# Bench-top gel and blot imager

## Background
Molecular biology labs photograph stained gels and blots to read their results. Many still use a shared darkroom. They need a chemiluminescence and fluorescence gel imager: a closed cabinet with its own camera and lights, which works on an open bench in a lit room.

## Goals
- Image gels up to 180 x 130 mm and blots up to 120 x 90 mm. Blots glow far more faintly, so they have first call on the light.
- Light gels from below at 302 and 365 nm. Light samples from above in white, blue, green, red, 660 nm and 785 nm.
- Record through any of six emission bands, or unfiltered, without opening the cabinet.
- Let gloved hands lay a wet gel down from above, clear of the cabinet.
- Work from a touch screen on the front. Take two USB-A sticks at the side.

## Constraints
- 600 a year.
- At most 450 wide, 420 deep and 620 mm high when shut, without the mains plug; at most 25 kg.
- Samples with their dishes weigh up to 1.5 kg for gels and 0.5 kg for blots.
- A hand may press the screen, or push a blot's support home, with 30 N. The casing may be shoved along the bench with 200 N.
- The door opens at least 100 degrees. Opening it or reaching a sample takes at most 40 N.
- Tipped 10 degrees, the cabinet stands with everything open, and nothing shifts inside when shut.
- UV and lasers go out before the door's edge has opened 10 mm. One failed switch must not leave them lit.
- Room light leaves no trace in a ten-minute exposure.
- 15 to 30 °C; wet gels; wiping with water and 70% ethanol.
- Mains 100 to 240 V through an IEC C13 cord; electrical safety to IEC 61010-1.
- One side holds a 25 mm restraint strap.

The designer's answer:

## What the faint blot asks for

A glowing blot sets the hardest terms: a fast lens, a cooled sensor, a short distance and real darkness. Gels are bright but wet, and need UV from below. I take a 25 mm f/0.95 C-mount lens and a cooled 8.3 megapixel camera.

The main loads are a 1.5 kg dish on a drawn-out table, 30 N from a hand and a 200 N shove on the casing.

## A straight column, with two sample heights

The camera looks straight down. The glass is 88 mm above the bench, the sensor 439.5 mm and the camera's top 497 mm. A mirror would allow a lower cabinet, but the column already fits under 620 mm, and a mirror is one more surface to keep clean.

A blot left on the gel glass would lie 271 mm from the lens front. A shelf brings it to 184 mm, so each patch of blot sends (271/184)² = 2.2 times the light into the lens. Lifting the whole UV table would do the same, but needs guides and a drive. A folded aluminium shelf on two ledges needs neither, and it stows in the door.

## Getting a wet gel in

With fixed glass, the user would reach in under the lamps. Instead the UV table rides on two ball slides with 200 mm of travel, which brings the whole glass in front of the chamber's mouth.

Each slide has a sprung ball that drops into a hole in its runner. The spring is pressed from 9.5 to 6.73 mm at 1.5 N/mm, which gives 4.2 N. The ball meets the hole's edge at 44.4 degrees, so two balls hold 2 x 4.2 x tan 44.4° = about 8 N without friction. With friction and drag I expect a pull of about 12 N.

The door hinges on the left. Hinged at the top, a door some 250 mm high would swing up across the screen.

## Light from below and above

Nine 6 W tubes lie 19 mm apart, five of 302 nm and four of 365 nm in turn. Two separate banks side by side would each light only half the glass. The glass passes UV and blocks visible light; its clear opening is 200 x 154 mm.

Red, green and blue LEDs sit high on both side walls, each colour behind its own filter. White LEDs have hoods above and below the ledges. Four lasers tilt 30 degrees through the deck; from 141 mm off axis they cross 141/tan 30° = 245 mm down, about 22 mm above the glass.

## Seven places under the lens

Six filters and an open place could sit in a straight slider. At 45 mm apart they make a strip 315 mm long that moves 270 mm, so it needs about 585 mm in a cabinet limited to 450 mm. A 152 mm wheel does the same in a circle. A felt ring 1.5 mm thick fills the 1.3 mm gap above it, so that light can't pass round the filter.

Steppers turn the wheel and, through 4 to 1 gears, the focus and iris rings. Magnets and Hall sensors give each a home position.

## Keeping the dark in and the user safe

A steel lip round the mouth sinks 2 mm into 6 mm door foam. Its edge covers 1,080 x 1.5 mm; at 3.5 kPa that is 5.7 N against a 35 N magnet catch, which has the door switches' plungers to hold as well. Foam seals the deck, and black sealant fills the chamber's seams.

The door presses two plunger switches, one above the other and 362 mm from the hinge. They feed the UV ballast and lasers in series, so either alone puts them out. A reed switch works a relay in series with them. The reed stands 18 mm in front of the steel frame, which would otherwise screen it from its magnet.

## What each piece is made of

The chamber is 1.5 mm DC01 steel, laser cut, bent, spot welded and powder coated. At 600 a year this needs no tools of its own; it asks for bend radii of one thickness and reliefs at the corners. The table, door liner and shelf, which hands move, are 5052 aluminium.

The housing, bezel, covers and door skin are injection-moulded ABS V0, 3 to 3.5 mm thick. Moulding gives bosses, pegs, a spill kerb and the USB recess in one piece each, and asks for draft and cored bosses. The 5 mm optics deck, wheel, laser blocks and ring gears are 6061 aluminium, cut or machined to shape and anodised black. The pinions are acetal.

Camera, lens, tablet, slides, hinges, catch, switches, tubes, motors and lasers are bought. So is the 200 W supply: camera 36, dock and tablet 30, UV 34, motors 36, lasers 6 and fan 2 make 144 W, before the LEDs.

## Building it from the inside out

1. Weld the chamber, fit its feet and seal its seams through the open top.
2. Fit the catch, switches, supply and lamps.
3. Build the optics on the deck aside, then screw the deck down.
4. Pass the table in through the mouth. With its slides and carriers it is about 310 mm wide, and the mouth is 312.
5. Fit the rear panel, then slide the housing on from the front.
6. Hang the bezel with its tablet, and fit the rear cover.
7. Hang the door last.

## Check against the brief

The model doesn't yet have two changes that are named below as needed before release: its screen's nose still stands 63.5 mm in front of the housing, with the shorter slides and chamber, and nothing yet evens out its 365 nm light.

- **Size:** met. About 400 x 365 x 549 mm over hinges and shut buckle, of 450 x 420 x 620 mm allowed.
- **Mass:** not shown yet. 21 kg is specified, under the 25 kg limit; the pieces have to be summed, and the cabinet is to be weighed.
- **Sample sizes:** the glass, 200 x 154 mm clear, takes a gel of 180 x 130 mm, and the shelf, 254 x 170 mm, a blot of 120 x 90 mm. By the thin-lens sum the sensor must be at least 15 x 11 mm. The full view, and dimming in its corners at f/0.95, are to be tested.
- **Light and bands:** met in kind, with seven wheel places. Evenness is to be tested, above all for the lasers on the shelf, where their beams land some 37 mm off centre. The outer 365 nm tubes lie 20 mm inside the clear edge, so that light falls off there, by estimate to under 60% of its peak over 150 mm. This comes of fitting both wavelengths in one table, and stays open: mesh sleeves that dim the two inner 365 nm tubes must even it out, and the buyer has still to say how even it must be.
- **Gel laid from above:** missed in part. The whole glass comes out of the chamber, but its rear half still lies under the brow and the screen's nose, with about 180 mm of height for the hands. Clearing the nose takes about 82 mm more travel, and slides that much longer would make the cabinet some 365 + 82 = 447 mm deep, past the 420 allowed. Before release the screen must stand nearly upright, with its nose 30 mm in front of the housing instead of 63.5. Clearing it then takes 82 - 33.5 = 48.5 mm more travel, and slides and chamber 50 mm longer make the cabinet some 365 - 33.5 + 50 = 382 mm deep. How the tablet's straps and screws fit into those 30 mm, and how the wiring runs behind the longer chamber, has still to be worked out.
- **Screen and USB:** met, with two sockets at the side and one behind.
- **Sample loads:** met for the shelf, which sags about 0.5 mm under 0.5 kg. The drawn table's sag with 1.5 kg is to be tested.
- **Hand push of 30 N:** one tablet strap taking it all midway between its screws sees 30 x 205 / 4 / 12.75 = 121 MPa, below the yield of 5052-H32, at least about 130 MPa. The strap's narrow upper tongue and the bezel's bosses are to be tested. The shelf's stop, pushed at one corner, sees about 30 x 13.25 / (18.25 x 1.5² / 6) = 58 MPa, where DC01 bears at least 140 MPa: met.
- **Shove of 200 N:** if two bonded rear lugs take it all, each bond sees 100 N / 240 mm² = 0.42 MPa of shear, and about 1 MPa of peel because the screw pulls 8 mm off the wall. The whole housing is to be tested.
- **Door:** met. It opens 120 degrees, where 100 are asked. The pull is 35 x 362 / 366 = 35 N at most, less what the foam and the plungers push; 40 N is allowed.
- **Reaching a sample:** met by the sum above, about 12 N for the table against the same 40 N.
- **Tipped shut:** met for the table. With a 1.5 kg dish, some 3.2 kg pulls with 5.5 N against about 8 N. Only friction stops the shelf from sliding forward on its ledges, and dishes from sliding on the glass; both are to be tested.
- **Tipped open:** to be tested.
- **Interlock:** met, also with one switch stuck. Each plunger's 6 mm of travel is 6.2 mm at the door's edge, and either alone puts the lights out there. With a single plunger switch, a stuck one would leave that to the reed, which by estimate does it only by 30 mm: that misses 10 mm, and UV could reach a user's eyes. The second spring takes some of the catch's hold, so whether the door stays shut against both plungers and the foam is to be tested.
- **Darkness:** to be tested.
- **15 to 30 °C:** to be tested with the camera, supply and lamps running.
- **Wet use and cleaning:** the glass is sealed all round and the table's cover laps outside its pan; wiping is to be tested.
- **Mains and safety:** the inlet is IEC C14 and the supply takes 100 to 240 V. IEC 61010-1 is to be tested. The control board has no surge suppressor at its USB socket, so static discharge there needs its own test.
- **Strap:** a cam buckle for 25 mm webbing sits on a 76 x 50 mm adhesive pad; its hold is to be tested.

design.py (build123d, millimetres) builds the pieces and their assembly, and ends with product, the parts list, where each made piece names the folder of its shop programs. Its other words: bodies: what moves as one, the first standing still; joins: how the copies of a body hold; joints: a tree, each at 0 in the pose drawn; stops: copies that meet at the end of a range; couples: gears, screws, belts and cables; followers: pushed along until they touch; springs: their two ends; order: each copy with the way it comes from, and how far; show: about six seconds of the product at work; carries: the load of its use; yearly: how many are made in a year; spec: the ratings, loads, sizes and flows of such a product; harnesses: wires and cables with their ends, holds and runs, cut to length. Part 1 of 4:

FILE: design.py
from functools import cache
from math import acos, atan2, cos, degrees, hypot, pi, radians, sin, sqrt, tan

from build123d import *


# The door is at -x, the back at +x; the right side, with the USB sockets, is at -y.
FRONT, BACK, RIGHT, LEFT, DOWN, UP = (-1, 0, 0), (1, 0, 0), (0, -1, 0), (0, 1, 0), (0, 0, -1), (0, 0, 1)
SIDES = (-1, 1)
ON_Z, UNDER_Z = (Align.CENTER, Align.CENTER, Align.MIN), (Align.CENTER, Align.CENTER, Align.MAX)
M3, M3_CLEAR, M4, M4_CLEAR, PILOT, TAPPING_CLEAR, BOSS = 3, 3.4, 4, 4.5, 2.8, 3.9, 7
CLINCH_M3, CLINCH_M4, CLINCH_HIGH, GROMMET, M5, M5_CLEAR = 4.2, 5.4, 1.5, 9, 5, 5.5

# Housing and covers
DEPTH, HALF, TOP, SKIRT, WALL, SKIN, DRAFT = 303, 190, 530, 12, 3.5, 3, 1
SLOPE = tan(radians(DRAFT))
BROW, JAMB, JAMB_TOP, JAMB_Y, TOE_X, TOE_TOP = 276, 34, 263, 168.5, 4, 22.5
SEAM_X, SEAM_KNEE, SEAM_END, SEAM_GAP, SEAM_TAPE, GAP = 274, 300.5, 283, 1, 1.5, 0.5
USB_X, USB_Z, USB_PITCH, RECESS = 266, 96, 20, (30, 46, 1.5)
BEZEL_HALF, BEZEL_SEAM, BEZEL_NOSE, BEZEL_TILT, APRON_X = 150, 12, (-63.5, 319), 9.3, -10
HATCH_END, HATCH_HIGH, NOTCH_Z = 202.5, 20.5, (457, 486)
HATCH, KERB, WINDOW = (40, 175, 100), (3.2, 8), (375, 478, 125)  # the openings under top cover and bezel: from, to and half width
TABLET, TABLET_UP, TABLET_PLAY = (272, 168, 9), 103, 0.4
STRAP_X, STRAP_Y, STRAP_Z, STRAP_WIDE, HOOK_Z, HOOK_LIFT = -4.25, 115, (303, 508), 34, 495, 9
CUSHION, CUSHION_GAP = (20, 15, 3), 2
LUG, LUG_Z, LUG_OFF = (12, 12, 20), 30, 2

# Chassis
T, FLOOR, ROOF, DECK_T = 1.5, 8, 350, 5
FRAME, CHAMBER_Y, CHAMBER_X, FLANGE_Y, PANEL_X, PANEL_Y = JAMB + WALL, 165.5, 256, 181, 297, 185
MOUTH_Y, MOUTH_Z = 156, (30, 250)
LIP, LIP_HIGH, LIP_BEND, LIP_JOINT, GASKET = (MOUTH_Z[1] - MOUTH_Z[0] + 4, 2 * MOUTH_Y + 4), 5, 4.5, 0.2, (8, 6)
BEAD, DECK_GAP, DECK_FOAM, GASKET_X, POST = 5, 1.5, 2, 154.5, (10, 12)
DECK, EAVES, WALL_END = ROOF + DECK_T, ROOF - DECK_GAP, CHAMBER_X + 14
AXIS_X = 136  # the optical axis
LEDGE_LONG, LEDGE_WIDE, LEDGE_Z, HOOD_LONG, LAMP_BOARD, LAMP_PITCH, PCB = 180, 49, 165, 170, (160, 20), 116, 1.6
UPPER_HOOD = [(T / 2, 186), (T / 2, 200), (24, 223.25), (1, 246.25)]
LOWER_HOOD = [(T / 2, 110), (T / 2, 125), (19, 125), (29, 157)]
BRACKET_Z, BRACKET_FACE, BRACKET_TILT = 308, 42, radians(32)  # the colour lamps look past the ledges at the middle of the glass
BRACKET = [(T / 2, BRACKET_Z - 18), (T / 2, BRACKET_Z), (T / 2 + BRACKET_FACE * cos(BRACKET_TILT), BRACKET_Z + BRACKET_FACE * sin(BRACKET_TILT))]
COLOUR_BOARD, COLOUR_PITCH, COLOUR_X = (132, 30), 96, {"Red": -30, "Green": 0, "Blue": 30}
CELL, CELL_SEAT, CELL_CLEAR, COLOUR_FILTER = (106, 30, 6), 5, 22, (25, 3.5)
SUPPLY, SUPPLY_Y, SUPPLY_Z = (115, 215, 30), 33, 100
INLET_Y, INLET_Z, HUB_Z, FAN_Z, OUTLET_Y, OUTLET_Z = -150, 52, 235, 440, 150, 85

# Door
DOOR_HALF, DOOR_X, DOOR_CROWN, DOOR_RIM, DOOR_BOTTOM, DOOR_OPEN = 185, -4, 10, 27, 23.5, 120
LINER = DOOR_RIM + T
LINER_TOP = [(LINER - T / 2, JAMB_TOP - 2), (1, JAMB_TOP + 8.2)]  # the flange that slopes up under the brow
KNUCKLE, HINGE_HIGH, HINGE_Y, HINGE_Z, HINGE_SCREW = 4.5, 45, 188, (63, 223), (-13, 15.5)
HINGE_X, MIDDLE_KNUCKLE, LEAF_CUT = LINER + KNUCKLE, 22, -5
NUT_PLATE, NUT_PLATE_Y = (26, 45, 6), 168
LATCH_Y, CATCH_Z, PEG_Z, PEG_OUT, PULL_X, PULL_Z = -174, 151, (106, 76), 6, 11.5, 192.5  # two door switches in series: either alone puts the lights out
SHELF, POCKET_Z, SHELF_LIFT = (254, 170, 10), (40, 73), 34
SHELF_LEG, SHELF_WING, SHELF_KEY = 45, 145, 4
GUARD_Z, GUARD_OUT, GUARD_MAGNET, GUARD_MAGNET_Y = 276, 18, (8, 5), -164  # the reed stands out into the brow, where the steel frame can't screen it

# UV table
PAN_X, PAN_Y, PAN_Z, GLASS, TAPE = (44, 228), 139, (34, 84.5), (164, 208, 3), 0.5
SLIDE_LONG, SLIDE_WIDE, SLIDE_WEB, SLIDE_X, SLIDE_Z, STAGE, ACCESS = 200, 12.7, 1.2, 155, 53, 100, 9
DETENT_BLOCK, DETENT_BALL, DETENT_HOLE, DETENT_DROP, DETENT_LIFT = (7, 10, 9), 5, 3.5, 0.3, 1  # in each slide's rear end
DETENT_COIL, LEAD_IN, LEAD_ANGLE = (4.5, 3.5), 1, 30  # the ball's spring, outside and inside, and the ramp on the runner's end
DETENT_X, BALL_Y = (SLIDE_LONG - DETENT_BLOCK[0]) / 2, SLIDE_WEB + sqrt(DETENT_BALL ** 2 - DETENT_HOLE ** 2) / 2
COIL_Y = (BALL_Y + sqrt(DETENT_BALL ** 2 - DETENT_COIL[1] ** 2) / 2, SLIDE_WIDE - SLIDE_WEB)
COVER_Y = PAN_Y + CLINCH_HIGH + 0.2  # inside the cover's side flanges
TUBE_LONG, TUBE_Z, TUBE_X = 212, 60, [AXIS_X + 19 * k for k in range(-4, 5)]  # 6 W T5 tubes, 302 and 365 nm in turn
BALLAST, STANDOFF = (120, 60, 12), 15
REFLECTOR_Z = PAN_Z[0] + STANDOFF

# Optics
PLACES, WHEEL_PITCH, WHEEL_D, WHEEL_T, FILTER_D, FILTER_T, FILTER_CLEAR, SEAT = 7, 52, 152, 6, 40, 3, 36.5, 4.2
WHEEL_GAP, WIPER, LENS_HOLE, HOME_R, MAGNET = 1.3, (46, 1.5), 38, 71, (4, 5)  # the gap is set once, with a feeler gauge
WHEEL_Z = ROOF - WHEEL_GAP - WHEEL_T
FLANGE_Z, BRIDGE_HALF, LENS_LONG, LENS_D, RING_D, CAMERA = 422, 53, 63, 46, 48, (80, 80, 75)
MODULE, RING_TEETH, PINION_TEETH, BACKLASH, FACE, FOCUS_Z, IRIS_Z = 1, 96, 24, 0.15, 5, 402, 416
RING_HUB, RING_BORE, SLIT, NOTCH, PINION_HUB, SHAFT_BORE = (66, 13), RING_D + 0.05, 3, (-24.7, 6.5), (20, 13), 5.02
HUB_MIDDLE, SENSOR_OUT = (FACE + RING_HUB[1]) / 2, 10
MESH_Y = MODULE * (RING_TEETH + PINION_TEETH) / 2
LASER_X, LASER_Y, LASER_TILT, LASER_D, LASER_BAR, LASER_BLOCK = 66, 125, 30, 12, (35, 25), 28

# Control board. Each socket: reference, JST series, x, y and the nets of its pins
BOARD, BOARD_X, SPACER = (88, 164), 249, 5
SOCKETS = {
    "supply": ("J1", "VH", 36, -62, ["VIN", "GND"]),
    "door": ("J4", "VH", 36, -45, ["+24V_LOCK", "+24V_DOOR", "+24V_LOCK", "GUARD"]),
    "aux": ("J5", "XH", 36, -14, ["+24V_AUX", "AUX"]),
    "table": ("J6", "XH", 36, 62, ["+24V_SAFE", "UV302", "UV365"]),
    "fan": ("J7", "PH", 36, 47, ["+24V_AUX", "GND"]),
    "home": ("J8", "PH", -37, 63, ["+5V", "GND", "HOME"]),
    **{f"{axis} home": (f"J{k}", "PH", -37, y, ["+5V", "GND", "HOME_" + axis.upper()]) for k, (axis, y) in enumerate((("focus", -25), ("iris", -13)), 18)},
    **{axis: (f"J{k}", "XH", -37, y, [f"{axis.upper()}_{end}" for end in ("2B", "2A", "1A", "1B")]) for k, (axis, y) in enumerate((("focus", -40), ("iris", 14), ("wheel", 46)), 9)},
    **{f"laser {k}": (f"J{11 + k}", "PH", x, 75 * s, ["+24V_SAFE", net]) for k, (x, s, net) in enumerate(((-27, -1, "L660"), (-16, 1, "L660"), (-27, 1, "L785"), (-16, -1, "L785")), 1)},
    **{f"lamp {k}": (f"J{15 + k}", "PH", 6, 75 * s, ["+24V_AUX", "RED", "GREEN", "BLUE", "+24V_AUX", "WHITE", "BLUE470", "+24V_AUX", "SHELF"]) for k, s in enumerate(SIDES, 1)},
}

# Strap buckle
BUCKLE, BUCKLE_X, BUCKLE_Z, PAD, LEVER_WIDE, CHEEK, PIVOT = (77, 51, 3), 72.5, 91, 2, 26, 3.5, (-10, 11)


def aim(x, y, z, way):
    """The place of a fastener whose head looks along way."""
    return Location(Plane((x, y, z), z_dir=way))


def grid(a, b, z=0, way=UP):
    """Four places on a rectangle a by b."""
    return [aim(i * a / 2, j * b / 2, z, way) for i in SIDES for j in SIDES]


def ring(radius, count, start, z=0, way=UP):
    """Places evenly round a circle."""
    return [Rot(Z=start + 360 * k / count) * aim(radius, 0, z, way) for k in range(count)]


def within(places, inner):
    """Each of the inner places at each of the places."""
    return [a * b for a in places for b in inner]


def band(low, high, half, at=0, radius=0):
    """The corners of a rectangle from low to high, half to each side of at."""
    return [(u, v, radius) if radius else (u, v) for u, v in ((at - half, low), (at + half, low), (at + half, high), (at - half, high))]


def sunk(places, depth):
    """The places, moved along their shanks."""
    return within(places, [Pos(Z=-depth)])


def behind(screws, grip):
    """The places of the nuts that these screws reach through a grip."""
    return within(sunk(screws, grip), [Rot(X=180)])


# Where the units stand
ON_TOP = Pos(DEPTH, 0, TOP) * Rot(Y=-DRAFT) * Pos(X=-DEPTH)
ON_SIDE = Pos(DEPTH, -HALF, 0) * Rot(Z=-DRAFT) * Pos(X=-DEPTH) * Rot(X=90)
ON_SCREEN = Pos(BEZEL_NOSE[0], 0, BEZEL_NOSE[1]) * Rot(Y=BEZEL_TILT) * Location(Plane((0, 0, TABLET_UP), LEFT, BACK))
TABLET_AT = ON_SCREEN * Pos(Z=SKIN)
BUCKLE_AT = ON_SIDE * Pos(BUCKLE_X, BUCKLE_Z, PAD)
LEVER_AT = BUCKLE_AT * Pos(0, *PIVOT)
SIDE_WALLS, WALLS = ["Right wall-1", "Left wall-1"], [Pos(AXIS_X, -CHAMBER_Y), Pos(AXIS_X, CHAMBER_Y) * Rot(Z=180)]
MOUTH_AT = aim(FRAME, 0, sum(MOUTH_Z) / 2, FRONT)
HINGES = [Pos(HINGE_X, HINGE_Y, z) for z in HINGE_Z]
SLIDES = [Pos(SLIDE_X, s * PAN_Y, SLIDE_Z) * Rot(X=90 - 90 * s) for s in SIDES]
BALLS, COIL_TIPS, COIL_FEET = [within(SLIDES, [aim(DETENT_X, y, 0, LEFT)]) for y in (BALL_Y, *COIL_Y)]
CARRIERS = [Pos(SLIDE_X, s * (PAN_Y + SLIDE_WIDE), 0) * Rot(Z=90 - 90 * s) for s in SIDES]
HOLDERS = [Pos(x, s * (TUBE_LONG / 2 + 0.3), PAN_Z[0] + T) * Rot(Z=90 - 90 * s) for s in SIDES for x in TUBE_X]
WHEEL_AT = Pos(AXIS_X, WHEEL_PITCH, WHEEL_Z)
SEATS = ring(WHEEL_PITCH, PLACES, -90)
MOTORS = [Pos(AXIS_X, y, z) * Rot(X=180) for y, z in ((WHEEL_PITCH, DECK), (-MESH_Y, FLANGE_Z), (MESH_Y, FLANGE_Z))]
MESH = Rot(Z=180 / PINION_TEETH)
PINIONS = [Pos(AXIS_X, -MESH_Y, FOCUS_Z - FACE) * Rot(Z=-90) * MESH, Pos(AXIS_X, MESH_Y, IRIS_Z) * Rot(Z=90) * MESH * Rot(X=180)]
RING_GEARS = [Pos(AXIS_X, 0, z) * Rot(X=180) for z in (FOCUS_Z, IRIS_Z)]
SHAFTS = [m * Rot(Z=-turn) for m, turn in zip(MOTORS, (90, -90 + 180 / PINION_TEETH, 90 + 180 / PINION_TEETH))]
LASER_FEET = [Pos(AXIS_X + i * LASER_X, j * LASER_Y, DECK) * Rot(Z=degrees(atan2(j * LASER_Y, i * LASER_X))) for i, j in ((-1, -1), (1, 1), (-1, 1), (1, -1))]
LASERS = within(LASER_FEET, [Rot(Y=LASER_TILT)])
SENSOR_AT = Pos(AXIS_X, WHEEL_PITCH + HOME_R, DECK)
LENS_SENSORS = [aim(AXIS_X + BRIDGE_HALF + T / 2, 0, z - HUB_MIDDLE, BACK) for z in (FOCUS_Z, IRIS_Z)]
GUARD_AT = aim(FRAME, LATCH_Y, GUARD_Z, BACK)
BOARD_AT = Pos(BOARD_X, 0, DECK + SPACER)
SUPPLY_AT = Pos(CHAMBER_X + T, SUPPLY_Y, SUPPLY_Z) * Rot(Y=90)
USB_AT = Pos(USB_X, T - PANEL_Y, USB_Z) * Rot(X=90)
INLET_AT = Pos(PANEL_X, INLET_Y, INLET_Z) * Rot(Y=90)
HUB_AT, FAN_AT = [Pos(PANEL_X - T, 0, z) * Rot(Y=90) for z in (HUB_Z, FAN_Z)]
OUTLETS = [Pos(CHAMBER_X, s * OUTLET_Y, OUTLET_Z) * Rot(Y=-90) for s in SIDES]
DECK_GROMMETS = [Pos(243, s * 148, DECK) for s in SIDES]
PAN_GROMMET = aim(PAN_X[1], 12, 44, BACK)
TIES = {name: (on, Location(Plane(at, along, normal))) for name, on, at, along, normal in [  # tie mounts
    *[(name, "Back wall-1", (CHAMBER_X + T, y, z), UP, BACK) for name, y, z in (
        ("board", 110, 305), ("camera", 124, 305), ("tablet", 138, 305), ("table", 152, 305), ("outlet", 152, 180), ("supply", -112, 180), ("riser", -112, 305), ("aux", -140, 305))],
    *[(f"door {k}", "Right wall-1", (x, -CHAMBER_Y - T, z), BACK, RIGHT) for k, (x, z) in enumerate(((235, 310), (120, 91)), 1)],
    *[(f"lamp {k}", wall, (243, s * CHAMBER_Y, 265), UP, (0, -s, 0)) for k, (wall, s) in enumerate(zip(SIDE_WALLS, SIDES), 1)],
    *[(name, "Deck-1", (x, y, DECK), BACK, UP) for name, x, y in (("laser 1", 125, -158), ("laser 3", 125, 158), ("screen", 105, 97))],
    ("colour", "Left wall-1", (85, CHAMBER_Y, 272), BACK, RIGHT),
    ("fixed", "Back wall-1", (CHAMBER_X, 112, 45), LEFT, FRONT), ("moving", "Table pan-1", (PAN_X[1], 40, 44), LEFT, BACK),
    ("guard", "Right wall-1", (110, -CHAMBER_Y - T, GUARD_Z), BACK, RIGHT)]}


def under_liner_top(y):
    """The middle of the underside of the door liner's top flange."""
    (x0, z0), (x1, z1) = LINER_TOP
    return aim((x0 + x1) / 2, y, (z0 + z1) / 2, (z0 - z1, 0, x1 - x0)) * Pos(Z=T / 2)


def lamp_face(section):
    """The middle of a hood's sloping face."""
    (u0, z0), (u1, z1) = section[2:] if section is LOWER_HOOD else section[1:3]
    return Location(Plane((0, (u0 + u1) / 2, (z0 + z1) / 2), BACK, (0, z1 - z0, u0 - u1))), hypot(u1 - u0, z1 - z0)


COLOUR_BOARDS = [wall * lamp_face(BRACKET)[0] * Pos(Z=T / 2) for wall in WALLS]  # turned end for end, so that each colour balances about the optical axis
SHELF_BOARDS, WHITE_BOARDS = [[wall * lamp_face(section)[0] * Pos(Z=T / 2) * Rot(Z=turn) for wall, turn in zip(WALLS, (0, 180))] for section in (UPPER_HOOD, LOWER_HOOD)]

# Fasteners: each list drills its holes and places its screws. Those on the wheel, the gears, the hinges and the slides have a locking patch, as has the lens's mount
HOUSING_SCREWS, HOUSING_PEGS = [aim(FRAME + T, s * 172, 365, BACK) for s in SIDES], [aim(FRAME + 6, s * 175, 17.5, BACK) for s in SIDES]
STRAP_SCREWS = [aim(STRAP_X + T / 2, s * STRAP_Y, z, BACK) for z in STRAP_Z for s in SIDES]
BEZEL_SCREWS = [aim(-SKIN, s * 60, 296, FRONT) for s in SIDES]  # in wells under the bezel's nose
HATCH_SCREWS = [aim(x, s * 125, -WALL, DOWN) for x in (40, 175) for s in SIDES]
COVER_SCREWS = [aim(PANEL_X + SKIN, s * y, z, BACK) for y, z in ((130, 315), (45, 495)) for s in SIDES]
LUG_Y = HALF - WALL - (DEPTH - PANEL_X + T) * SLOPE - LUG[0] / 2 - LUG_OFF
LUG_SCREWS = [Location(Plane((PANEL_X, s * LUG_Y, LUG_Z), (0, s, 0), BACK)) for s in SIDES]
DOOR_SCREWS = [aim(LINER, s * 150, z, BACK) for z in (42, 141, 240) for s in SIDES]
FRAME_LEAF_SCREWS = [aim(0.3, HINGE_SCREW[0], s * HINGE_SCREW[1], FRONT) for s in SIDES]
DOOR_LEAF_SCREWS = [aim(-0.3, HINGE_SCREW[0], s * HINGE_SCREW[1], BACK) for s in SIDES]
POST_HOLES = sunk(within(HINGES, FRAME_LEAF_SCREWS), KNUCKLE - 0.3 + 2 * T)
RIVETS = [aim(LINER + T, LATCH_Y, CATCH_Z + s * 24, BACK) for s in SIDES]
UPPER_HOOD_SCREWS = [aim(s * 70, T, 192, LEFT) for s in SIDES]
BRACKET_SCREWS = [aim(s * 40, T, BRACKET_Z - 11, LEFT) for s in SIDES]
LOWER_HOOD_STUDS = [aim(s * 70, -T, 116, LEFT) for s in SIDES]
EARTH_STUDS = [aim(CHAMBER_X, -96, 125, BACK), aim(CHAMBER_X + T, -122, 72, FRONT), aim(CHAMBER_X, 85, 190, BACK),  # in the back wall,
               aim(PAN_X[1] - T, -20, 60, BACK), aim(PANEL_X, -25, 190, FRONT), aim(CHAMBER_X, -128, 135, BACK)]  # the table, the rear panel, and the inlet's own
WALL_EARTHS, SERRATED, RING_LUG = EARTH_STUDS[:3] + EARTH_STUDS[5:], 0.5, 0.8  # a serrated washer bites into the sheet under each ring lug
LAMP_HOLES, COLOUR_HOLES = [[Pos(s * pitch / 2) for s in SIDES] for pitch in (LAMP_PITCH, COLOUR_PITCH)]
SUPPLY_HOLES, MOTOR_HOLES, CAMERA_HOLES, FAN_HOLES = grid(50, 150, way=DOWN), grid(26, 26), grid(60, 60, way=DOWN), grid(71.5, 71.5)
HUB_HOLES, USB_HOLES = [Pos(0, s * 45) for s in SIDES], [aim(0, s * 23, 0, DOWN) for s in SIDES]
INLET_HOLES = [Pos(s * 20, 10) for s in SIDES]
RAIL_SCREWS = [aim(s * 80, SLIDE_WIDE - SLIDE_WEB, 0, RIGHT) for s in SIDES]
RUNNER_SCREWS = [aim(s * 50, SLIDE_WEB, 0, LEFT) for s in SIDES]
RAIL_NUTS, RUNNER_NUTS = [behind(within(SLIDES, screws), SLIDE_WEB + T) for screws in (RAIL_SCREWS, RUNNER_SCREWS)]
CARRIER_HOLES = [aim(s * 65, -11, FLOOR, DOWN) for s in SIDES]
HOLDER_HOLES = [aim(s * 5, 5, 0, DOWN) for s in SIDES]
BALLAST_SCREWS = [aim(AXIS_X + s * 50, 0, PAN_Z[0], DOWN) for s in SIDES]
REFLECTOR_HOLES = grid(57, 180)  # between the tubes
REFLECTOR_SCREWS = within([Pos(AXIS_X, 0, REFLECTOR_Z + 1)], REFLECTOR_HOLES)
TABLE_SCREWS = [aim(AXIS_X + i * 40, s * (COVER_Y + T), 76, (0, s, 0)) for i in SIDES for s in SIDES]  # they draw the cover's masked flanges onto the pan's nuts, which earths it
DECK_SCREWS = [aim(x, s * 174, DECK, UP) for x in (55, 148, 240) for s in SIDES] + [aim(47, s * 60, DECK, UP) for s in SIDES]
PANEL_SCREWS = [aim(286, y, FLOOR, DOWN) for y in (-130, 0, 130)]
TAB_SCREWS = [aim(285, s * 92, DECK + T, UP) for s in SIDES]
BRIDGE_SCREWS = within([Pos(AXIS_X, 0, DECK + T)], grid(2 * BRIDGE_HALF + 16, 110))
BOARD_HOLES = [Pos(i * (BOARD[0] / 2 - 5), j * (BOARD[1] / 2 - 5)) for i in SIDES for j in (-1, 0, 1)]
BLOCK_HOLES = [aim(0, s * 13, 0, DOWN) for s in SIDES]
RETAINER_EARS, HUB_SCREWS = ring(24, 3, 60, -T, DOWN), ring(10.5, 3, 30, -4, DOWN)
RETAINER_SCREWS = within(SEATS[1:], RETAINER_EARS)
HUB_SET = Rot(Z=90) * aim(6, 0, -8.5, BACK)
PINION_SET = aim(PINION_HUB[0] / 2, 0, FACE + 4, BACK)
RING_SCREW, RING_MAGNET = aim(-29, NOTCH[1], HUB_MIDDLE, LEFT), aim(RING_HUB[0] / 2, 0, HUB_MIDDLE, BACK)
LASER_SET = aim(-LASER_D / 2 - 6, 0, 18, FRONT)
CLINCHED = {  # the M3 clinch nuts of each sheet piece
    "Base-1": behind(DECK_SCREWS[6:], DECK - EAVES + T),
    **{wall: behind(DECK_SCREWS[k:6:2], DECK - EAVES + T) + behind(within([WALLS[k]], UPPER_HOOD_SCREWS + BRACKET_SCREWS), 2 * T) for k, wall in enumerate(SIDE_WALLS)},
    **{f"{name}-{k}": behind(within([at], holes), T) for name, boards, holes in (
        ("Upper hood", SHELF_BOARDS, LAMP_HOLES), ("Lower hood", WHITE_BOARDS, LAMP_HOLES), ("Lamp bracket", COLOUR_BOARDS, COLOUR_HOLES)) for k, at in enumerate(boards, 1)},
    **{f"Slide carrier-{k}": behind(within([at], CARRIER_HOLES), 2 * T) for k, at in enumerate(CARRIERS, 1)},
    "Table pan-1": sunk(TABLE_SCREWS, COVER_Y + T - PAN_Y),
    "Rear panel-1": behind(PANEL_SCREWS, 2 * T) + behind(COVER_SCREWS, SKIN + T) + behind(within([INLET_AT], INLET_HOLES), T),
}


def box(x, y, z):
    """A block between two x, two y and two z."""
    (x0, x1), (y0, y1), (z0, z1) = sorted(x), sorted(y), sorted(z)
    return Solid.make_box(x1 - x0, y1 - y0, z1 - z0, Plane((x0, y0, z0)))


def prism(plane, corners, start, end, inset=0, taper=0):
    """An outline of corners (u, v) or (u, v, radius), extruded along the plane's normal."""
    with BuildPart() as part:
        with BuildSketch(plane.offset(start)) as outline:
            Polygon(*[c[:2] for c in corners], align=None)
            for u, v, radius in (c for c in corners if len(c) == 3):
                fillet(outline.vertices().sort_by_distance((u, v))[0], radius)
            if inset:
                offset(amount=-inset, kind=Kind.INTERSECTION)
        extrude(amount=end - start, dir=plane.z_dir, taper=taper)
    return part.part


def bent(plane, points, start, end, t=T):
    """Sheet along a centre line, bent at an inner radius of one thickness, from start to end along the plane's normal."""
    normals = [Vector(v0 - v1, u1 - u0).normalized() for (u0, v0), (u1, v1) in zip(points, points[1:])]
    faces = {s: [] for s in SIDES}
    for point, a, b in zip(points, normals[:1] + normals, normals + normals[-1:]):
        for s, corners in faces.items():
            u, v, _ = Vector(point) + (a + b) * s * t / 2 / (1 + a.dot(b))
            corners.append((u, v) if a == b else (u, v, t if s * a.cross(b).Z > 0 else 2 * t))
    return prism(plane, faces[1] + faces[-1][::-1], start, end)


def bores(places, d, depth, above=0):
    """Holes down the shanks of fasteners."""
    return [p * Pos(Z=-depth) * Solid.make_cylinder(d / 2, depth + above) for p in places]


def bosses(places, long, d=BOSS):
    """Drafted bosses, their tips at the places."""
    return [p * Pos(Z=-long) * Solid.make_cone(d / 2 + long * SLOPE * 0.55, d / 2, long) for p in places]


def pilots(places, deep, step=0):
    """Drafted pilot holes for thread-forming screws; deep ones clear the screw down to a step."""
    cone = lambda d, top, bottom: Pos(Z=-bottom) * Solid.make_cone(d / 2 - (bottom - top) * SLOPE * 0.55, d / 2, bottom - top)
    hole = cone(PILOT, step, deep) + cone(TAPPING_CLEAR + 0.2, 0, step) if step else cone(PILOT, 0, deep)
    return [p * hole for p in places]


HOUSING_BOSSES, STRAP_BOSSES, HATCH_BOSSES, DOOR_BOSSES = sunk(HOUSING_SCREWS, T), sunk(STRAP_SCREWS, T), sunk(HATCH_SCREWS, WALL), sunk(DOOR_SCREWS, T)
HOUSING_PILOTS, BEZEL_PILOTS = pilots(HOUSING_BOSSES, FRAME - 2.5, 15) + pilots(HOUSING_PEGS, FRAME + 6 - TOE_X - SKIN), pilots(sunk(BEZEL_SCREWS, SKIN), 14.5)
STRAP_PILOTS = pilots(STRAP_BOSSES[:2], 19.5, 4) + pilots(STRAP_BOSSES[2:], 26, 4)
BEZEL_WELLS = bosses(behind(BEZEL_SCREWS, 0), 40, 8)
HATCH_PILOTS, DOOR_PILOTS = pilots(HATCH_BOSSES, HATCH_HIGH - 2.2), pilots(DOOR_BOSSES, DOOR_RIM - DOOR_X + 1.5, 14)


def tapered(half, x, draft):
    """A plan that is half wide at x and narrows toward the front by the draft."""
    at = lambda u: half - (x - u) * tan(radians(draft))
    return prism(Plane.XY, [(-100, -at(-100)), (400, -at(400)), (400, at(400)), (-100, at(-100))], -50, 600)


def gear(teeth):
    """The outline of a spur gear with a tooth on +x; pressure angle 20 degrees."""
    pitch = MODULE * teeth / 2
    base, tip, root = pitch * cos(radians(20)), pitch + MODULE, pitch - 1.25 * MODULE
    involute = lambda r: tan(acos(base / max(r, base))) - acos(base / max(r, base))
    half = lambda r: (pi * MODULE / 2 - BACKLASH) / (2 * pitch) + involute(pitch) - involute(r)
    point = lambda r, a: (r * cos(a), r * sin(a))
    foot = max(base, root)
    with BuildSketch() as tooth:
        with BuildLine():
            for s in SIDES:
                ThreePointArc(*[point(r, s * half(r)) for r in (foot, pitch, tip)])
                Polyline(point(foot, s * half(foot)), point(root - 1, s * half(foot)), (root - 2, 0))
            ThreePointArc(*[point(tip, k * half(tip)) for k in (-1, 0, 1)])
        make_face()
    with BuildSketch() as outline:
        Circle(root)
        with PolarLocations(0, teeth):
            add(tooth.sketch)
    return outline.sketch


# ---------------------------------------------------------------- Moulded covers

@cache
def sleeve(inset=0):
    """The housing's body, or its room at an inset of one wall; it runs on past the rims."""
    top = lambda x: TOP - (DEPTH - x) * SLOPE
    side = [(TOE_X, -20), (DEPTH + 20, -20), (DEPTH + 20, top(DEPTH + 20)), (0, top(0), 14), (0, BROW), (JAMB, JAMB_TOP), (JAMB, TOE_TOP), (TOE_X, TOE_TOP - 0.5)]
    with BuildPart() as part:
        add(prism(Plane.XZ, side, -200, 200, inset))
        add(tapered(HALF - inset, DEPTH, DRAFT), mode=Mode.INTERSECT)
        if not inset:
            fillet([e for f in part.faces() if abs(f.normal_at().Y) > 0.9 for e in f.edges() if e.center().Z > 0 and e.center().X < DEPTH], 1.5)
        add(prism(Plane.XZ, [(-10, -30), (-10, SKIRT), (DEPTH + 30, SKIRT - 3.2), (DEPTH + 30, -30)], -200, 200), mode=Mode.SUBTRACT)
    return part.part


def behind_seam(gap=0):
    """All that lies behind the housing's rear rim, less a gap."""
    return prism(Plane.XZ, [(SEAM_X, 600), (SEAM_X, SEAM_KNEE, 17), (DEPTH, SEAM_END), (DEPTH, -50), (400, -50), (400, 600)], -250, 250, gap)


def usb_recess():
    """The pocket in the right side, with its two USB-A mouths."""
    with BuildPart() as part:
        with BuildSketch(Plane(ON_SIDE * Pos(USB_X, USB_Z, 0.5))):
            RectangleRounded(RECESS[0] + 0.5, RECESS[1] + 0.5, 3.5)
        extrude(amount=-RECESS[2] - 0.5, taper=25)
        with Locations(*[ON_SIDE * Pos(USB_X, USB_Z + s * USB_PITCH / 2) for s in SIDES]):
            Box(14.5, 6.5, WALL, align=UNDER_Z)
    return part.part


def hatch(margin, start, end, taper):
    """The outline of the opening under the top cover, with a margin round it."""
    return ON_TOP * Rot(Z=-90) * prism(Plane.XY, band(HATCH[0] - margin, HATCH[1] + margin, HATCH[2] + margin, radius=5 + margin), start, end, taper=taper)


def hatch_opening():
    return hatch(0, -WALL - 1, KERB[1] + 1, -2 * DRAFT)


def housing_moulding():
    notches = [(HINGE_Y + 5, z, HINGE_HIGH + 1) for z in HINGE_Z] + [(LATCH_Y - 5.5, CATCH_Z, 39), *[(LATCH_Y - 5.5, z, 11) for z in PEG_Z]]
    with BuildPart() as part:
        add(sleeve())
        for s in SIDES:  # ribs on the toes lift a sagging door
            add(prism(Plane.YZ, [(s * 176 - 1, TOE_TOP - 2), (s * 176 + 1, TOE_TOP - 2), (s * 176 + 1, TOE_TOP + 0.8), (s * 176 - 1, TOE_TOP + 0.8)], JAMB + 1, 12, taper=1))
        add(sleeve(WALL), mode=Mode.SUBTRACT)
        add(behind_seam(), mode=Mode.SUBTRACT)
        add(prism(Plane.YZ, [(-JAMB_Y, -10), (JAMB_Y, -10), (JAMB_Y, JAMB_TOP - 0.5), (-JAMB_Y, JAMB_TOP - 0.5)], FRAME + 5, -5, taper=-DRAFT), mode=Mode.SUBTRACT)
        for y, z, high in notches:  # for the hinges, the catch and the switches
            inner = 160 * y / abs(y)
            add(prism(Plane.YZ, [(inner, z - high / 2), (y, z - high / 2), (y, z + high / 2), (inner, z + high / 2)], FRAME + (2.5 if y > 0 else 0), 25, taper=-DRAFT),
                    mode=Mode.SUBTRACT)
        add(hatch(KERB[0], -1, KERB[1], 2 * DRAFT))  # a kerb, which spills run round
        add(hatch_opening(), mode=Mode.SUBTRACT)
        slots = [band(HOOK_Z - 2.5, HOOK_Z + HOOK_LIFT + 1.5, STRAP_WIDE / 2 + 0.5, s * STRAP_Y) for s in SIDES]  # for the straps' hooks
        add([prism(Plane.YZ, corners, WALL + 1, -5, taper=-DRAFT) for corners in (band(*WINDOW, radius=8), *slots)], mode=Mode.SUBTRACT)
        add(bosses(HOUSING_PEGS, FRAME + 4 - TOE_X, M5) + bosses(HOUSING_BOSSES, FRAME - 2) + bosses(behind(BEZEL_SCREWS, 20), 15))
        add([*HOUSING_PILOTS, *BEZEL_PILOTS, usb_recess()], mode=Mode.SUBTRACT)
    return part.part


def make_housing():
    with BuildPart() as part:
        add(housing_moulding())
        add(bores(within([ON_TOP], HATCH_SCREWS), TAPPING_CLEAR, WALL + 1, 1), mode=Mode.SUBTRACT)
    return part.part


def make_lug():
    """A mitred bar, bonded inside the housing's rear corner and screwed to the rear panel."""
    with BuildPart() as part:
        with Locations((LUG_OFF, 0, -LUG[2])):
            Box(*LUG[:2], 2 * LUG[2], align=ON_Z)
        split(bisect_by=Plane(Rot(Y=-DRAFT)), keep=Keep.BOTTOM)
        add(bores([Rot(Y=-DRAFT)], M3, 10, 1), mode=Mode.SUBTRACT)
    return part.part


def screen_x(z, depth=0):
    """Where the bezel's sloping front lies at a height, or a plane so deep behind it."""
    return BEZEL_NOSE[0] + (z - BEZEL_NOSE[1]) * tan(radians(BEZEL_TILT)) + depth / cos(radians(BEZEL_TILT))


@cache
def bezel_body(inset=0):
    side = [(30, 273), (30, 548), (screen_x(540), 540, 19), (*BEZEL_NOSE, 14)]
    with BuildPart() as part:
        add(prism(Plane.XZ, side, -200, 200, inset))
        add(tapered(BEZEL_HALF - inset, BEZEL_SEAM, 1.5), mode=Mode.INTERSECT)
        fillet([e for f in part.faces() if abs(f.normal_at().Y) > 0.9 for e in f.edges() if e.center().X < 20], 7 - inset)
        apron = [(-BEZEL_HALF + 8, BROW + 1, 4), (BEZEL_HALF - 8, BROW + 1, 4), (BEZEL_HALF - 8, 302), (-BEZEL_HALF + 8, 302)]
        add(prism(Plane.YZ, apron, 1, APRON_X + inset, inset, taper=2))
    return part.part


def button_notch(wall=0):
    """The notch at the tablet's power button, or the wall round it."""
    low, high = NOTCH_Z[0] - wall, NOTCH_Z[1] + wall
    plane = Plane(Pos(screen_x(low), -TABLET[0] / 2 - 0.3) * Rot(Z=-2) * Pos(X=-screen_x(low)) * Rot(X=90))
    return prism(plane, [(-60, low - 1.5), (screen_x(low, 14 + wall), low, 1.5 + wall), (screen_x(high, 14 + wall), high, 1.5 + wall), (-60, high + 1.5)], 0, 30)


def tablet_ribs():
    """Ribs along the pull that locate the tablet on all four edges."""
    rib = lambda y, z, at: prism(Plane.YZ, [(y[0], z[0]), (y[1], z[0]), (y[1], z[1]), (y[0], z[1])], screen_x(at, 0), screen_x(at, 10), taper=DRAFT)
    side, half = TABLET[0] / 2 + TABLET_PLAY, TABLET[1] / 2 + TABLET_PLAY
    low, high = (TABLET_AT * Pos(0, -half, 6)).position.Z, (TABLET_AT * Pos(Y=half)).position.Z
    return ([rib((s * side, s * BEZEL_HALF), (z - 1, z + 1), z) for s in SIDES for z in (365, 440)]
            + [rib((y - 1, y + 1), z, z[0]) for y in (-80, 80) for z in ((low - 8, low), (high, high + 8))])


def make_bezel():
    with BuildPart() as part:
        add(bezel_body())
        add(bezel_body(SKIN), mode=Mode.SUBTRACT)
        for inner in [button_notch(SKIN), *tablet_ribs(), *bosses(STRAP_BOSSES, 36), *bosses(behind(BEZEL_SCREWS, SKIN), 36, 13)]:
            add(inner & bezel_body(SKIN / 2))
        add([*STRAP_PILOTS, *BEZEL_WELLS, *bores(BEZEL_SCREWS, TAPPING_CLEAR, SKIN), button_notch()], mode=Mode.SUBTRACT)
        with BuildSketch(Plane.YZ.offset(-70)):  # the screen's window
            with Locations((0, TABLET_AT.position.Z)):
                RectangleRounded(TABLET[0] - 28, TABLET[1] - 26, 3)
        extrude(amount=60, taper=DRAFT, mode=Mode.SUBTRACT)
        add([sleeve(), box((BEZEL_SEAM, 50), (-200, 200), (0, 600))], mode=Mode.SUBTRACT)
    return part.part


@cache
def hatch_body(inset=0):
    with BuildPart() as part:
        add(prism(Plane.XZ, [(BEZEL_SEAM + GAP, -5), (HATCH_END + 1, -5), (HATCH_END - 4, HATCH_HIGH), (BEZEL_SEAM + GAP + 0.4, HATCH_HIGH)], -200, 200, inset))
        add(prism(Plane.YZ, [(-BEZEL_HALF - 0.3, -5), (BEZEL_HALF + 0.3, -5), (BEZEL_HALF - 0.3, HATCH_HIGH), (-BEZEL_HALF + 0.3, HATCH_HIGH)], 0, DEPTH, inset), mode=Mode.INTERSECT)
        fillet([e for e in part.edges() if e.center().Z > 0 and e.center().X > 50], 7 - inset)
    return part.part


def make_top_cover():
    with BuildPart() as part:
        add(hatch_body())
        add(hatch_body(SKIN), mode=Mode.SUBTRACT)
        add(bosses(HATCH_BOSSES, HATCH_HIGH - 1))
        add(HATCH_PILOTS, mode=Mode.SUBTRACT)
        split(bisect_by=Plane.XY)
    return part.part


@cache
def rear_body(inset=0):
    with BuildPart() as part:
        add(prism(Plane.XZ, [(SEAM_X - 10, 250), (DEPTH, 250), (DEPTH, TOP - 1.2), (SEAM_X - 10, TOP - 0.3)], -200, 200, inset))
        add(tapered(HALF - 0.5 - inset, SEAM_X, -1.5), mode=Mode.INTERSECT)
        fillet([e for e in part.edges() if e.center().X > SEAM_X and e.center().Z > 260], 8 - inset)
    return part.part


def make_rear_cover():
    with BuildPart() as part:
        add(rear_body())
        add(rear_body(SKIN), mode=Mode.SUBTRACT)
        add(behind_seam(SEAM_GAP), mode=Mode.INTERSECT)
        add(box((SEAM_X, DEPTH + 1), (-200, 200), (200, SEAM_END + 1.2)), mode=Mode.SUBTRACT)
        with Locations(*COVER_SCREWS):  # wells for the screw heads
            Cone(6, 7, SKIN, align=UNDER_Z)
            Cone(3.6, 4, SKIN, align=ON_Z, mode=Mode.SUBTRACT)
        add(bores(COVER_SCREWS, M3_CLEAR, SKIN), mode=Mode.SUBTRACT)
        with BuildSketch(Plane.YZ.offset(DEPTH)):  # the fan's outlet
            with Locations((0, FAN_Z)), GridLocations(44, 8, 2, 10):
                SlotOverall(40, 4)
        extrude(amount=-SKIN, mode=Mode.SUBTRACT)
    return part.part


def make_seam_tape():
    """Closed-cell foam along the rear cover's rim, as cut; the housing squeezes it by a third."""
    with BuildPart() as part:
        add(rear_body())
        add(rear_body(SKIN), mode=Mode.SUBTRACT)
        add(box((SEAM_X + SEAM_GAP - SEAM_TAPE, SEAM_X + SEAM_GAP), (-200, 200), (SEAM_KNEE + 12, 600)), mode=Mode.INTERSECT)
    return part.part


@cache
def door_body(inset=0):
    half = DOOR_HALF - inset
    with BuildPart() as part:
        with BuildSketch(Plane.XY) as plan:
            with BuildLine():
                ThreePointArc((DOOR_X + inset, 0.6 - half), (DOOR_X - DOOR_CROWN + inset, 0), (DOOR_X + inset, half - 0.6))
                Polyline((DOOR_X + inset, half - 0.6), (DOOR_RIM + 2, half), (DOOR_RIM + 2, -half), (DOOR_X + inset, 0.6 - half))
            make_face()
            fillet(plan.vertices().group_by(Axis.X)[0], 4 - inset)
        extrude(amount=BROW + 10)
        add(prism(Plane.XZ, [(-20, -1), (-20, DOOR_BOTTOM + inset + 0.8), (DOOR_RIM + 3, DOOR_BOTTOM + inset), (DOOR_RIM + 3, -1)], -200, 200), mode=Mode.SUBTRACT)
    return part.part


def behind_door():
    """All that lies behind the door skin's rim: its top follows the brow, and the right side has the finger notch."""
    with BuildPart() as part:
        add(prism(Plane.XZ, [(-60, 400), (-60, BROW + 2), (DOOR_X - 0.5, BROW), (DOOR_RIM, JAMB_TOP + 0.7), (DOOR_RIM, -50), (100, -50), (100, 400)], -250, 250))
        add(prism(Plane.XZ, [(PULL_X, 300), (PULL_X, PULL_Z + 7.5, 1), (DOOR_RIM, PULL_Z), (50, PULL_Z), (50, 300)], 175, 250))
    return part.part


def make_door_skin():
    with BuildPart() as part:
        add(door_body())
        add([door_body(SKIN), behind_door()], mode=Mode.SUBTRACT)
        add(bosses(DOOR_BOSSES, DOOR_RIM - DOOR_X + 2))
        add(DOOR_PILOTS, mode=Mode.SUBTRACT)
        floor = [(1 - DOOR_HALF, PULL_Z - 3.2), (-172, PULL_Z - 3.2), (-172, PULL_Z - 0.4), (1 - DOOR_HALF, PULL_Z - 0.4)]
        add(prism(Plane.YZ, floor, DOOR_X, DOOR_RIM - 0.5, taper=DRAFT) & door_body(SKIN / 2))  # the floor of the finger pocket
    return part.part


# ---------------------------------------------------------------- Chassis

def frame_holes():
    """Through the front frame and the walls' flanges: holes for the housing's pegs and the hinge screws, and notches that the lugs pass."""
    notches = [box((0, FRAME + 2 * T), (s * 173, s * HALF), (LUG_Z - 7, LUG_Z + 7)) for s in SIDES]
    return bores(HOUSING_PEGS, M5_CLEAR, 6) + bores(POST_HOLES, M4_CLEAR, 0, 2 * T) + notches


@cache
def make_base():
    """The floor and the front frame, bent from one blank."""
    front, floor = FRAME + T / 2, FLOOR + T / 2
    with BuildPart() as part:
        add(bent(Plane.XZ, [(front, 372), (front, floor), (PANEL_X - 3, floor)], -FLANGE_Y, FLANGE_Y))
        add(box((0, 50), (-CHAMBER_Y - T, CHAMBER_Y + T), (EAVES - 5, 400)), mode=Mode.SUBTRACT)
        add(bent(Plane.XZ, [(front, EAVES - 10), (front, EAVES - T / 2), (FRAME + 16, EAVES - T / 2)], 0.5 - CHAMBER_Y, CHAMBER_Y - 0.5))
        add(prism(Plane.YZ, [(y, z, 2) for y, z in ((-MOUTH_Y, MOUTH_Z[0]), (MOUTH_Y, MOUTH_Z[0]), (MOUTH_Y, MOUTH_Z[1]), (-MOUTH_Y, MOUTH_Z[1]))], 0, FRAME + T), mode=Mode.SUBTRACT)
        add(box((0, 50), (LATCH_Y - 4, LATCH_Y + 4), (CATCH_Z - 15, CATCH_Z + 15)), mode=Mode.SUBTRACT)
        add(bores([aim(FRAME, LATCH_Y, z, FRONT) for z in PEG_Z], 9.5, T), mode=Mode.SUBTRACT)
        add(bores(HOUSING_SCREWS, TAPPING_CLEAR, T) + bores([GUARD_AT], M5, 0, T) + frame_holes(), mode=Mode.SUBTRACT)
        add(bores(PANEL_SCREWS, M3_CLEAR, T) + bores(CLINCHED["Base-1"], CLINCH_M3, T), mode=Mode.SUBTRACT)
        with BuildSketch(Plane.XY.offset(FLOOR)):  # slots, to set the slides' width
            with Locations(*[tuple(p.position)[:2] for p in within(CARRIERS, CARRIER_HOLES)]):
                SlotOverall(M3_CLEAR + 2, M3_CLEAR, rotation=90)
        extrude(amount=T, mode=Mode.SUBTRACT)
    return part.part


@cache
def side_wall(s):
    """A side of the chamber, its flanges turned outward."""
    front, side, low, high = FRAME + 1.5 * T, s * (CHAMBER_Y + T / 2), FLOOR + 1.5 * T, EAVES - T / 2
    with BuildPart() as part:
        add(bent(Plane.XY, [(front, s * FLANGE_Y), (front, side), (WALL_END, side)], low + 3, high - 3))
        add(bent(Plane.YZ, [(s * FLANGE_Y, low), (side, low), (side, high), (s * FLANGE_Y, high)], front + 3, WALL_END))
        add(bores(CLINCHED[SIDE_WALLS[s > 0]], CLINCH_M3, T) + bores(within(WALLS, LOWER_HOOD_STUDS), M4, 0, T), mode=Mode.SUBTRACT)
        add(bores([GUARD_AT], M5_CLEAR, 0, 2 * T) + frame_holes(), mode=Mode.SUBTRACT)
    return part.part


def make_left_wall():
    return side_wall(1)


def make_hinge_post():
    """A bar welded behind the left wall's flange. It takes the hinges' screws, and leads the stop's moment into the whole wall and its top flange."""
    with BuildPart() as part:
        add(box((FRAME + 2 * T, FRAME + 2 * T + POST[0]), (CHAMBER_Y + 2 * T, CHAMBER_Y + 2 * T + POST[1]), (LUG_Z + 8, EAVES - T)))
        add(bores(POST_HOLES, M4, POST[0]), mode=Mode.SUBTRACT)
    return part.part


def make_right_wall():
    """Beside the catch and the switches it runs straight to the frame."""
    low, high = PEG_Z[1] - 14, CATCH_Z + 21
    with BuildPart() as part:
        add(side_wall(-1))
        add(box((FRAME, FRAME + 6), (0, -200), (low, high)), mode=Mode.SUBTRACT)
        add(box((FRAME + T, FRAME + 6), (-CHAMBER_Y, -CHAMBER_Y - T), (low + T, high - T)))
    return part.part


@cache
def make_back_wall():
    back, side, low, high = CHAMBER_X + T / 2, CHAMBER_Y - T / 2, FLOOR + 1.5 * T, EAVES - T / 2
    with BuildPart() as part:
        add(bent(Plane.XY, [(WALL_END, side), (back, side), (back, -side), (WALL_END, -side)], low + 3, high - 3))
        add(bent(Plane.XZ, [(WALL_END, low), (back, low), (back, high), (WALL_END, high)], 3 - side, side - 3))
        add(bores(WALL_EARTHS, M4, 0, T) + bores(within([SUPPLY_AT], SUPPLY_HOLES), M4_CLEAR, 0, T), mode=Mode.SUBTRACT)
        with Locations(*OUTLETS):
            Box(15, 7, 2 * T, mode=Mode.SUBTRACT)
    return part.part

def make_sealant():
    """A bead along the chamber's floor and up its corners; it fills the bend reliefs, so that no light comes in."""
    spans = (FRAME + T, CHAMBER_X), (-CHAMBER_Y, CHAMBER_Y), (FLOOR + T, ROOF + 2 * BEAD)
    x, y, z = [(a + BEAD, b - BEAD) for a, b in spans]
    room, far = box(*spans), (-400, 400)
    with BuildPart() as part:
        add(box((FRAME, CHAMBER_X + T), (-CHAMBER_Y - T, CHAMBER_Y + T), (FLOOR + T, EAVES)))
        add([room.chamfer(BEAD, None, room.edges()), box(x, y, far), box(x, far, z), box(far, y, z), box((0, x[0]), y, far)], mode=Mode.SUBTRACT)
        add([make_base(), make_right_wall(), make_left_wall(), make_back_wall()], mode=Mode.SUBTRACT)
    return part.solids().sort_by(SortBy.VOLUME)[-1]


def make_deck_gasket():
    """Foam on the chamber's top flanges, as cut; spacers in its holes let the deck squeeze it by a quarter."""
    with BuildPart() as part:
        with BuildSketch():
            RectangleRounded(229, 2 * FLANGE_Y - 1, 3)
            RectangleRounded(201, 2 * CHAMBER_Y - 5, 2, mode=Mode.SUBTRACT)
            with Locations(*[(p.position.X - GASKET_X, p.position.Y) for p in DECK_SCREWS]):
                Circle(3.25, mode=Mode.SUBTRACT)
        extrude(amount=DECK_FOAM)
    return part.part


def make_ledge():
    """Its slope leads the shelf down onto the flat; y runs from the wall into the chamber."""
    end = LEDGE_LONG / 2 - T / 2
    with BuildPart() as part:
        add(bent(Plane.XY, [(-end, LEDGE_WIDE), (-end, T / 2), (end, T / 2), (end, LEDGE_WIDE)], 159, 177))
        add(prism(Plane.YZ, [(3.5, 177), (33, LEDGE_Z - T - 0.5), (50, LEDGE_Z - T - 0.5), (50, 180), (3.5, 180)], -LEDGE_LONG, LEDGE_LONG), mode=Mode.SUBTRACT)
        add(bent(Plane.YZ, [(T / 2, 165), (T / 2, 182), (34, LEDGE_Z - T / 2), (LEDGE_WIDE, LEDGE_Z - T / 2)], 3 - end, end - 3))
    return part.part


def make_shelf_stop():
    with BuildPart() as part:
        add(bent(Plane.XZ, [(-T / 2, 25), (-T / 2, T / 2), (-22, T / 2), (-22, 14)], -132, 132))
    return part.part


def hood(section, fixings, hole):
    """A lamp hood with closed ends; y runs from the wall into the chamber."""
    (face, wide), end = lamp_face(section), HOOD_LONG / 2 - T / 2
    across = Plane(face * Rot(X=90))
    with BuildPart() as part:
        add(bent(across, [(-end, -40), (-end, 0), (end, 0), (end, -40)], 5 - wide / 2, wide / 2 - 5))
        add(box((-HOOD_LONG, HOOD_LONG), (1, 50), (section[1][1] + T, section[-1][1])), mode=Mode.INTERSECT)
        add(bent(Plane.YZ, section, 2.25 - end, end - 2.25))
        add(bores(within([face], LAMP_HOLES), CLINCH_M3, T, T) + bores(fixings, hole, T, 2 * T), mode=Mode.SUBTRACT)
    return part.part


def make_upper_hood():
    return hood(UPPER_HOOD, UPPER_HOOD_SCREWS, M3_CLEAR)


def make_lower_hood():
    return hood(LOWER_HOOD, LOWER_HOOD_STUDS, M4_CLEAR)


def make_lamp_bracket():
    with BuildPart() as part:
        add(bent(Plane.YZ, BRACKET, -COLOUR_BOARD[0] / 2, COLOUR_BOARD[0] / 2))
        add(bores(within([lamp_face(BRACKET)[0]], COLOUR_HOLES), CLINCH_M3, T, T) + bores(BRACKET_SCREWS, M3_CLEAR, T), mode=Mode.SUBTRACT)
    return part.part


def make_filter_cell():
    """It lies on a colour board, and shuts each colour's LEDs in behind their own filter."""
    seats = [Pos(x) for x in COLOUR_X.values()]
    with BuildPart() as part:
        Box(*CELL, align=ON_Z)
        add(bores(seats, CELL_CLEAR, 0, CELL[2]) + bores(seats, COLOUR_FILTER[0] + 0.2, 0, CELL_SEAT) + bores(COLOUR_HOLES, M3_CLEAR, 0, CELL[2]), mode=Mode.SUBTRACT)
    return part.part


def make_rear_panel():
    back, side = PANEL_X - T / 2, PANEL_Y - T / 2
    with BuildPart() as part:
        add(box((PANEL_X - T, PANEL_X), (-166, 166), (FLOOR + 6, ROOF)))
        add(box((PANEL_X - T, PANEL_X), (-55, 55), (ROOF, 505)))
        add(bent(Plane.XY, [(USB_X - 16, -side), (back, -side), (back, side), (back - 15, side)], LUG_Z + 10, SEAM_END - 6))
        add(bent(Plane.XZ, [(back - 18, FLOOR + 1.5 * T), (back, FLOOR + 1.5 * T), (back, 20)], -160, 160))
        for s in SIDES:
            add(box((PANEL_X - T, PANEL_X), (s * 163, s * (PANEL_Y - 2 * T)), (FLOOR + 2, LUG_Z + 10)))
            add(bent(Plane.XZ, [(back, ROOF - 5), (back, DECK + T / 2), (back - 18, DECK + T / 2)], s * 92 - 8, s * 92 + 8))
        with BuildSketch(Plane.YZ.offset(PANEL_X)):
            with Locations((0, FAN_Z)):
                Circle(38)
            with Locations((0, HUB_Z)):
                Rectangle(52, 20)
            with Locations((INLET_Y + 10, INLET_Z)):
                Rectangle(47.5, 27.5)
            with Locations((SUPPLY_Y + 15, SUPPLY_Z + 15)), GridLocations(12, 60, 15, 2):  # air inlet
                SlotOverall(50, 3, rotation=90)
        extrude(amount=-T, mode=Mode.SUBTRACT)
        with Locations(*[USB_AT * Pos(Y=s * USB_PITCH / 2) for s in SIDES]):
            Box(15, 7.5, 2 * T, mode=Mode.SUBTRACT)
        add(bores(CLINCHED["Rear panel-1"], CLINCH_M3, T) + bores(within([USB_AT], USB_HOLES), M3, T) + bores(EARTH_STUDS[4:5], M4, 0, T), mode=Mode.SUBTRACT)
        add(bores(TAB_SCREWS + LUG_SCREWS + within([HUB_AT], HUB_HOLES), M3_CLEAR, T, T) + bores(within([FAN_AT], FAN_HOLES), 5.3, T, T), mode=Mode.SUBTRACT)
    return part.part


def make_tablet_strap():
    """It holds the tablet in the bezel, and its two hooks hang the bezel on the housing."""
    back = lambda z: (screen_x(z, SKIN + TABLET[2] + CUSHION_GAP + T / 2), z)
    half, fork, hook = STRAP_WIDE / 2, (STRAP_X - 6, HOOK_Z), WALL + 0.3 + T / 2
    with BuildPart() as part:
        add(bent(Plane.XZ, [(STRAP_X, STRAP_Z[0] - 7), (STRAP_X, 345), back(345), back(HOOK_Z), (STRAP_X - 4, HOOK_Z)], -half, half))
        add(bent(Plane.XZ, [fork, (STRAP_X, HOOK_Z), (STRAP_X, STRAP_Z[1] + 7)], -6.5, 6.5))
        for s in SIDES:
            add(bent(Plane.XZ, [fork, (hook, HOOK_Z), (hook, HOOK_Z - HOOK_LIFT - 2)], s * 8, s * half))
        add(bores([aim(STRAP_X, 0, z, BACK) for z in STRAP_Z], TAPPING_CLEAR, T, T), mode=Mode.SUBTRACT)
    return part.part


def make_cushion():
    with BuildPart() as part:
        Box(*CUSHION, align=UNDER_Z)
    return part.part


# ---------------------------------------------------------------- Door

def make_door_liner():
    mid, pull = LINER - T / 2, -170 - T / 2
    with BuildPart() as part:
        add(box((DOOR_RIM, LINER), (2 - DOOR_HALF, DOOR_HALF - 2), (DOOR_BOTTOM, PULL_Z - 2)))
        add(box((DOOR_RIM, LINER), (pull + 3, DOOR_HALF - 2), (PULL_Z - 8, JAMB_TOP - 7)))
        add(bent(Plane.XY, [(mid, pull + 10), (mid, pull), (PULL_X - T / 2, pull), (PULL_X - T / 2, SKIN + 0.6 - DOOR_HALF)], PULL_Z, JAMB_TOP + 2))  # the finger pocket
        add(box((DOOR_RIM - 3, LINER), (pull - T, pull + 11), (JAMB_TOP - 7, BROW)), mode=Mode.SUBTRACT)
        add(bent(Plane.XZ, [(mid, JAMB_TOP - 10), *LINER_TOP], 4 - DOOR_HALF, -pull - 3))
        add(bores(DOOR_SCREWS, TAPPING_CLEAR, T) + bores(within(HINGES, DOOR_LEAF_SCREWS), M4_CLEAR, 2 * KNUCKLE) + bores(RIVETS, 3.1, 2 * T), mode=Mode.SUBTRACT)
    return part.part


def make_nut_plate():
    """Behind the liner it takes a hinge's screws, and leads the stop's moment to the skin's boss."""
    with BuildPart() as part:
        Box(*NUT_PLATE, align=ON_Z)
        with Locations(*[(HINGE_Y + HINGE_SCREW[0] - NUT_PLATE_Y, s * HINGE_SCREW[1]) for s in SIDES]):
            Hole(M4 / 2)
    return part.part
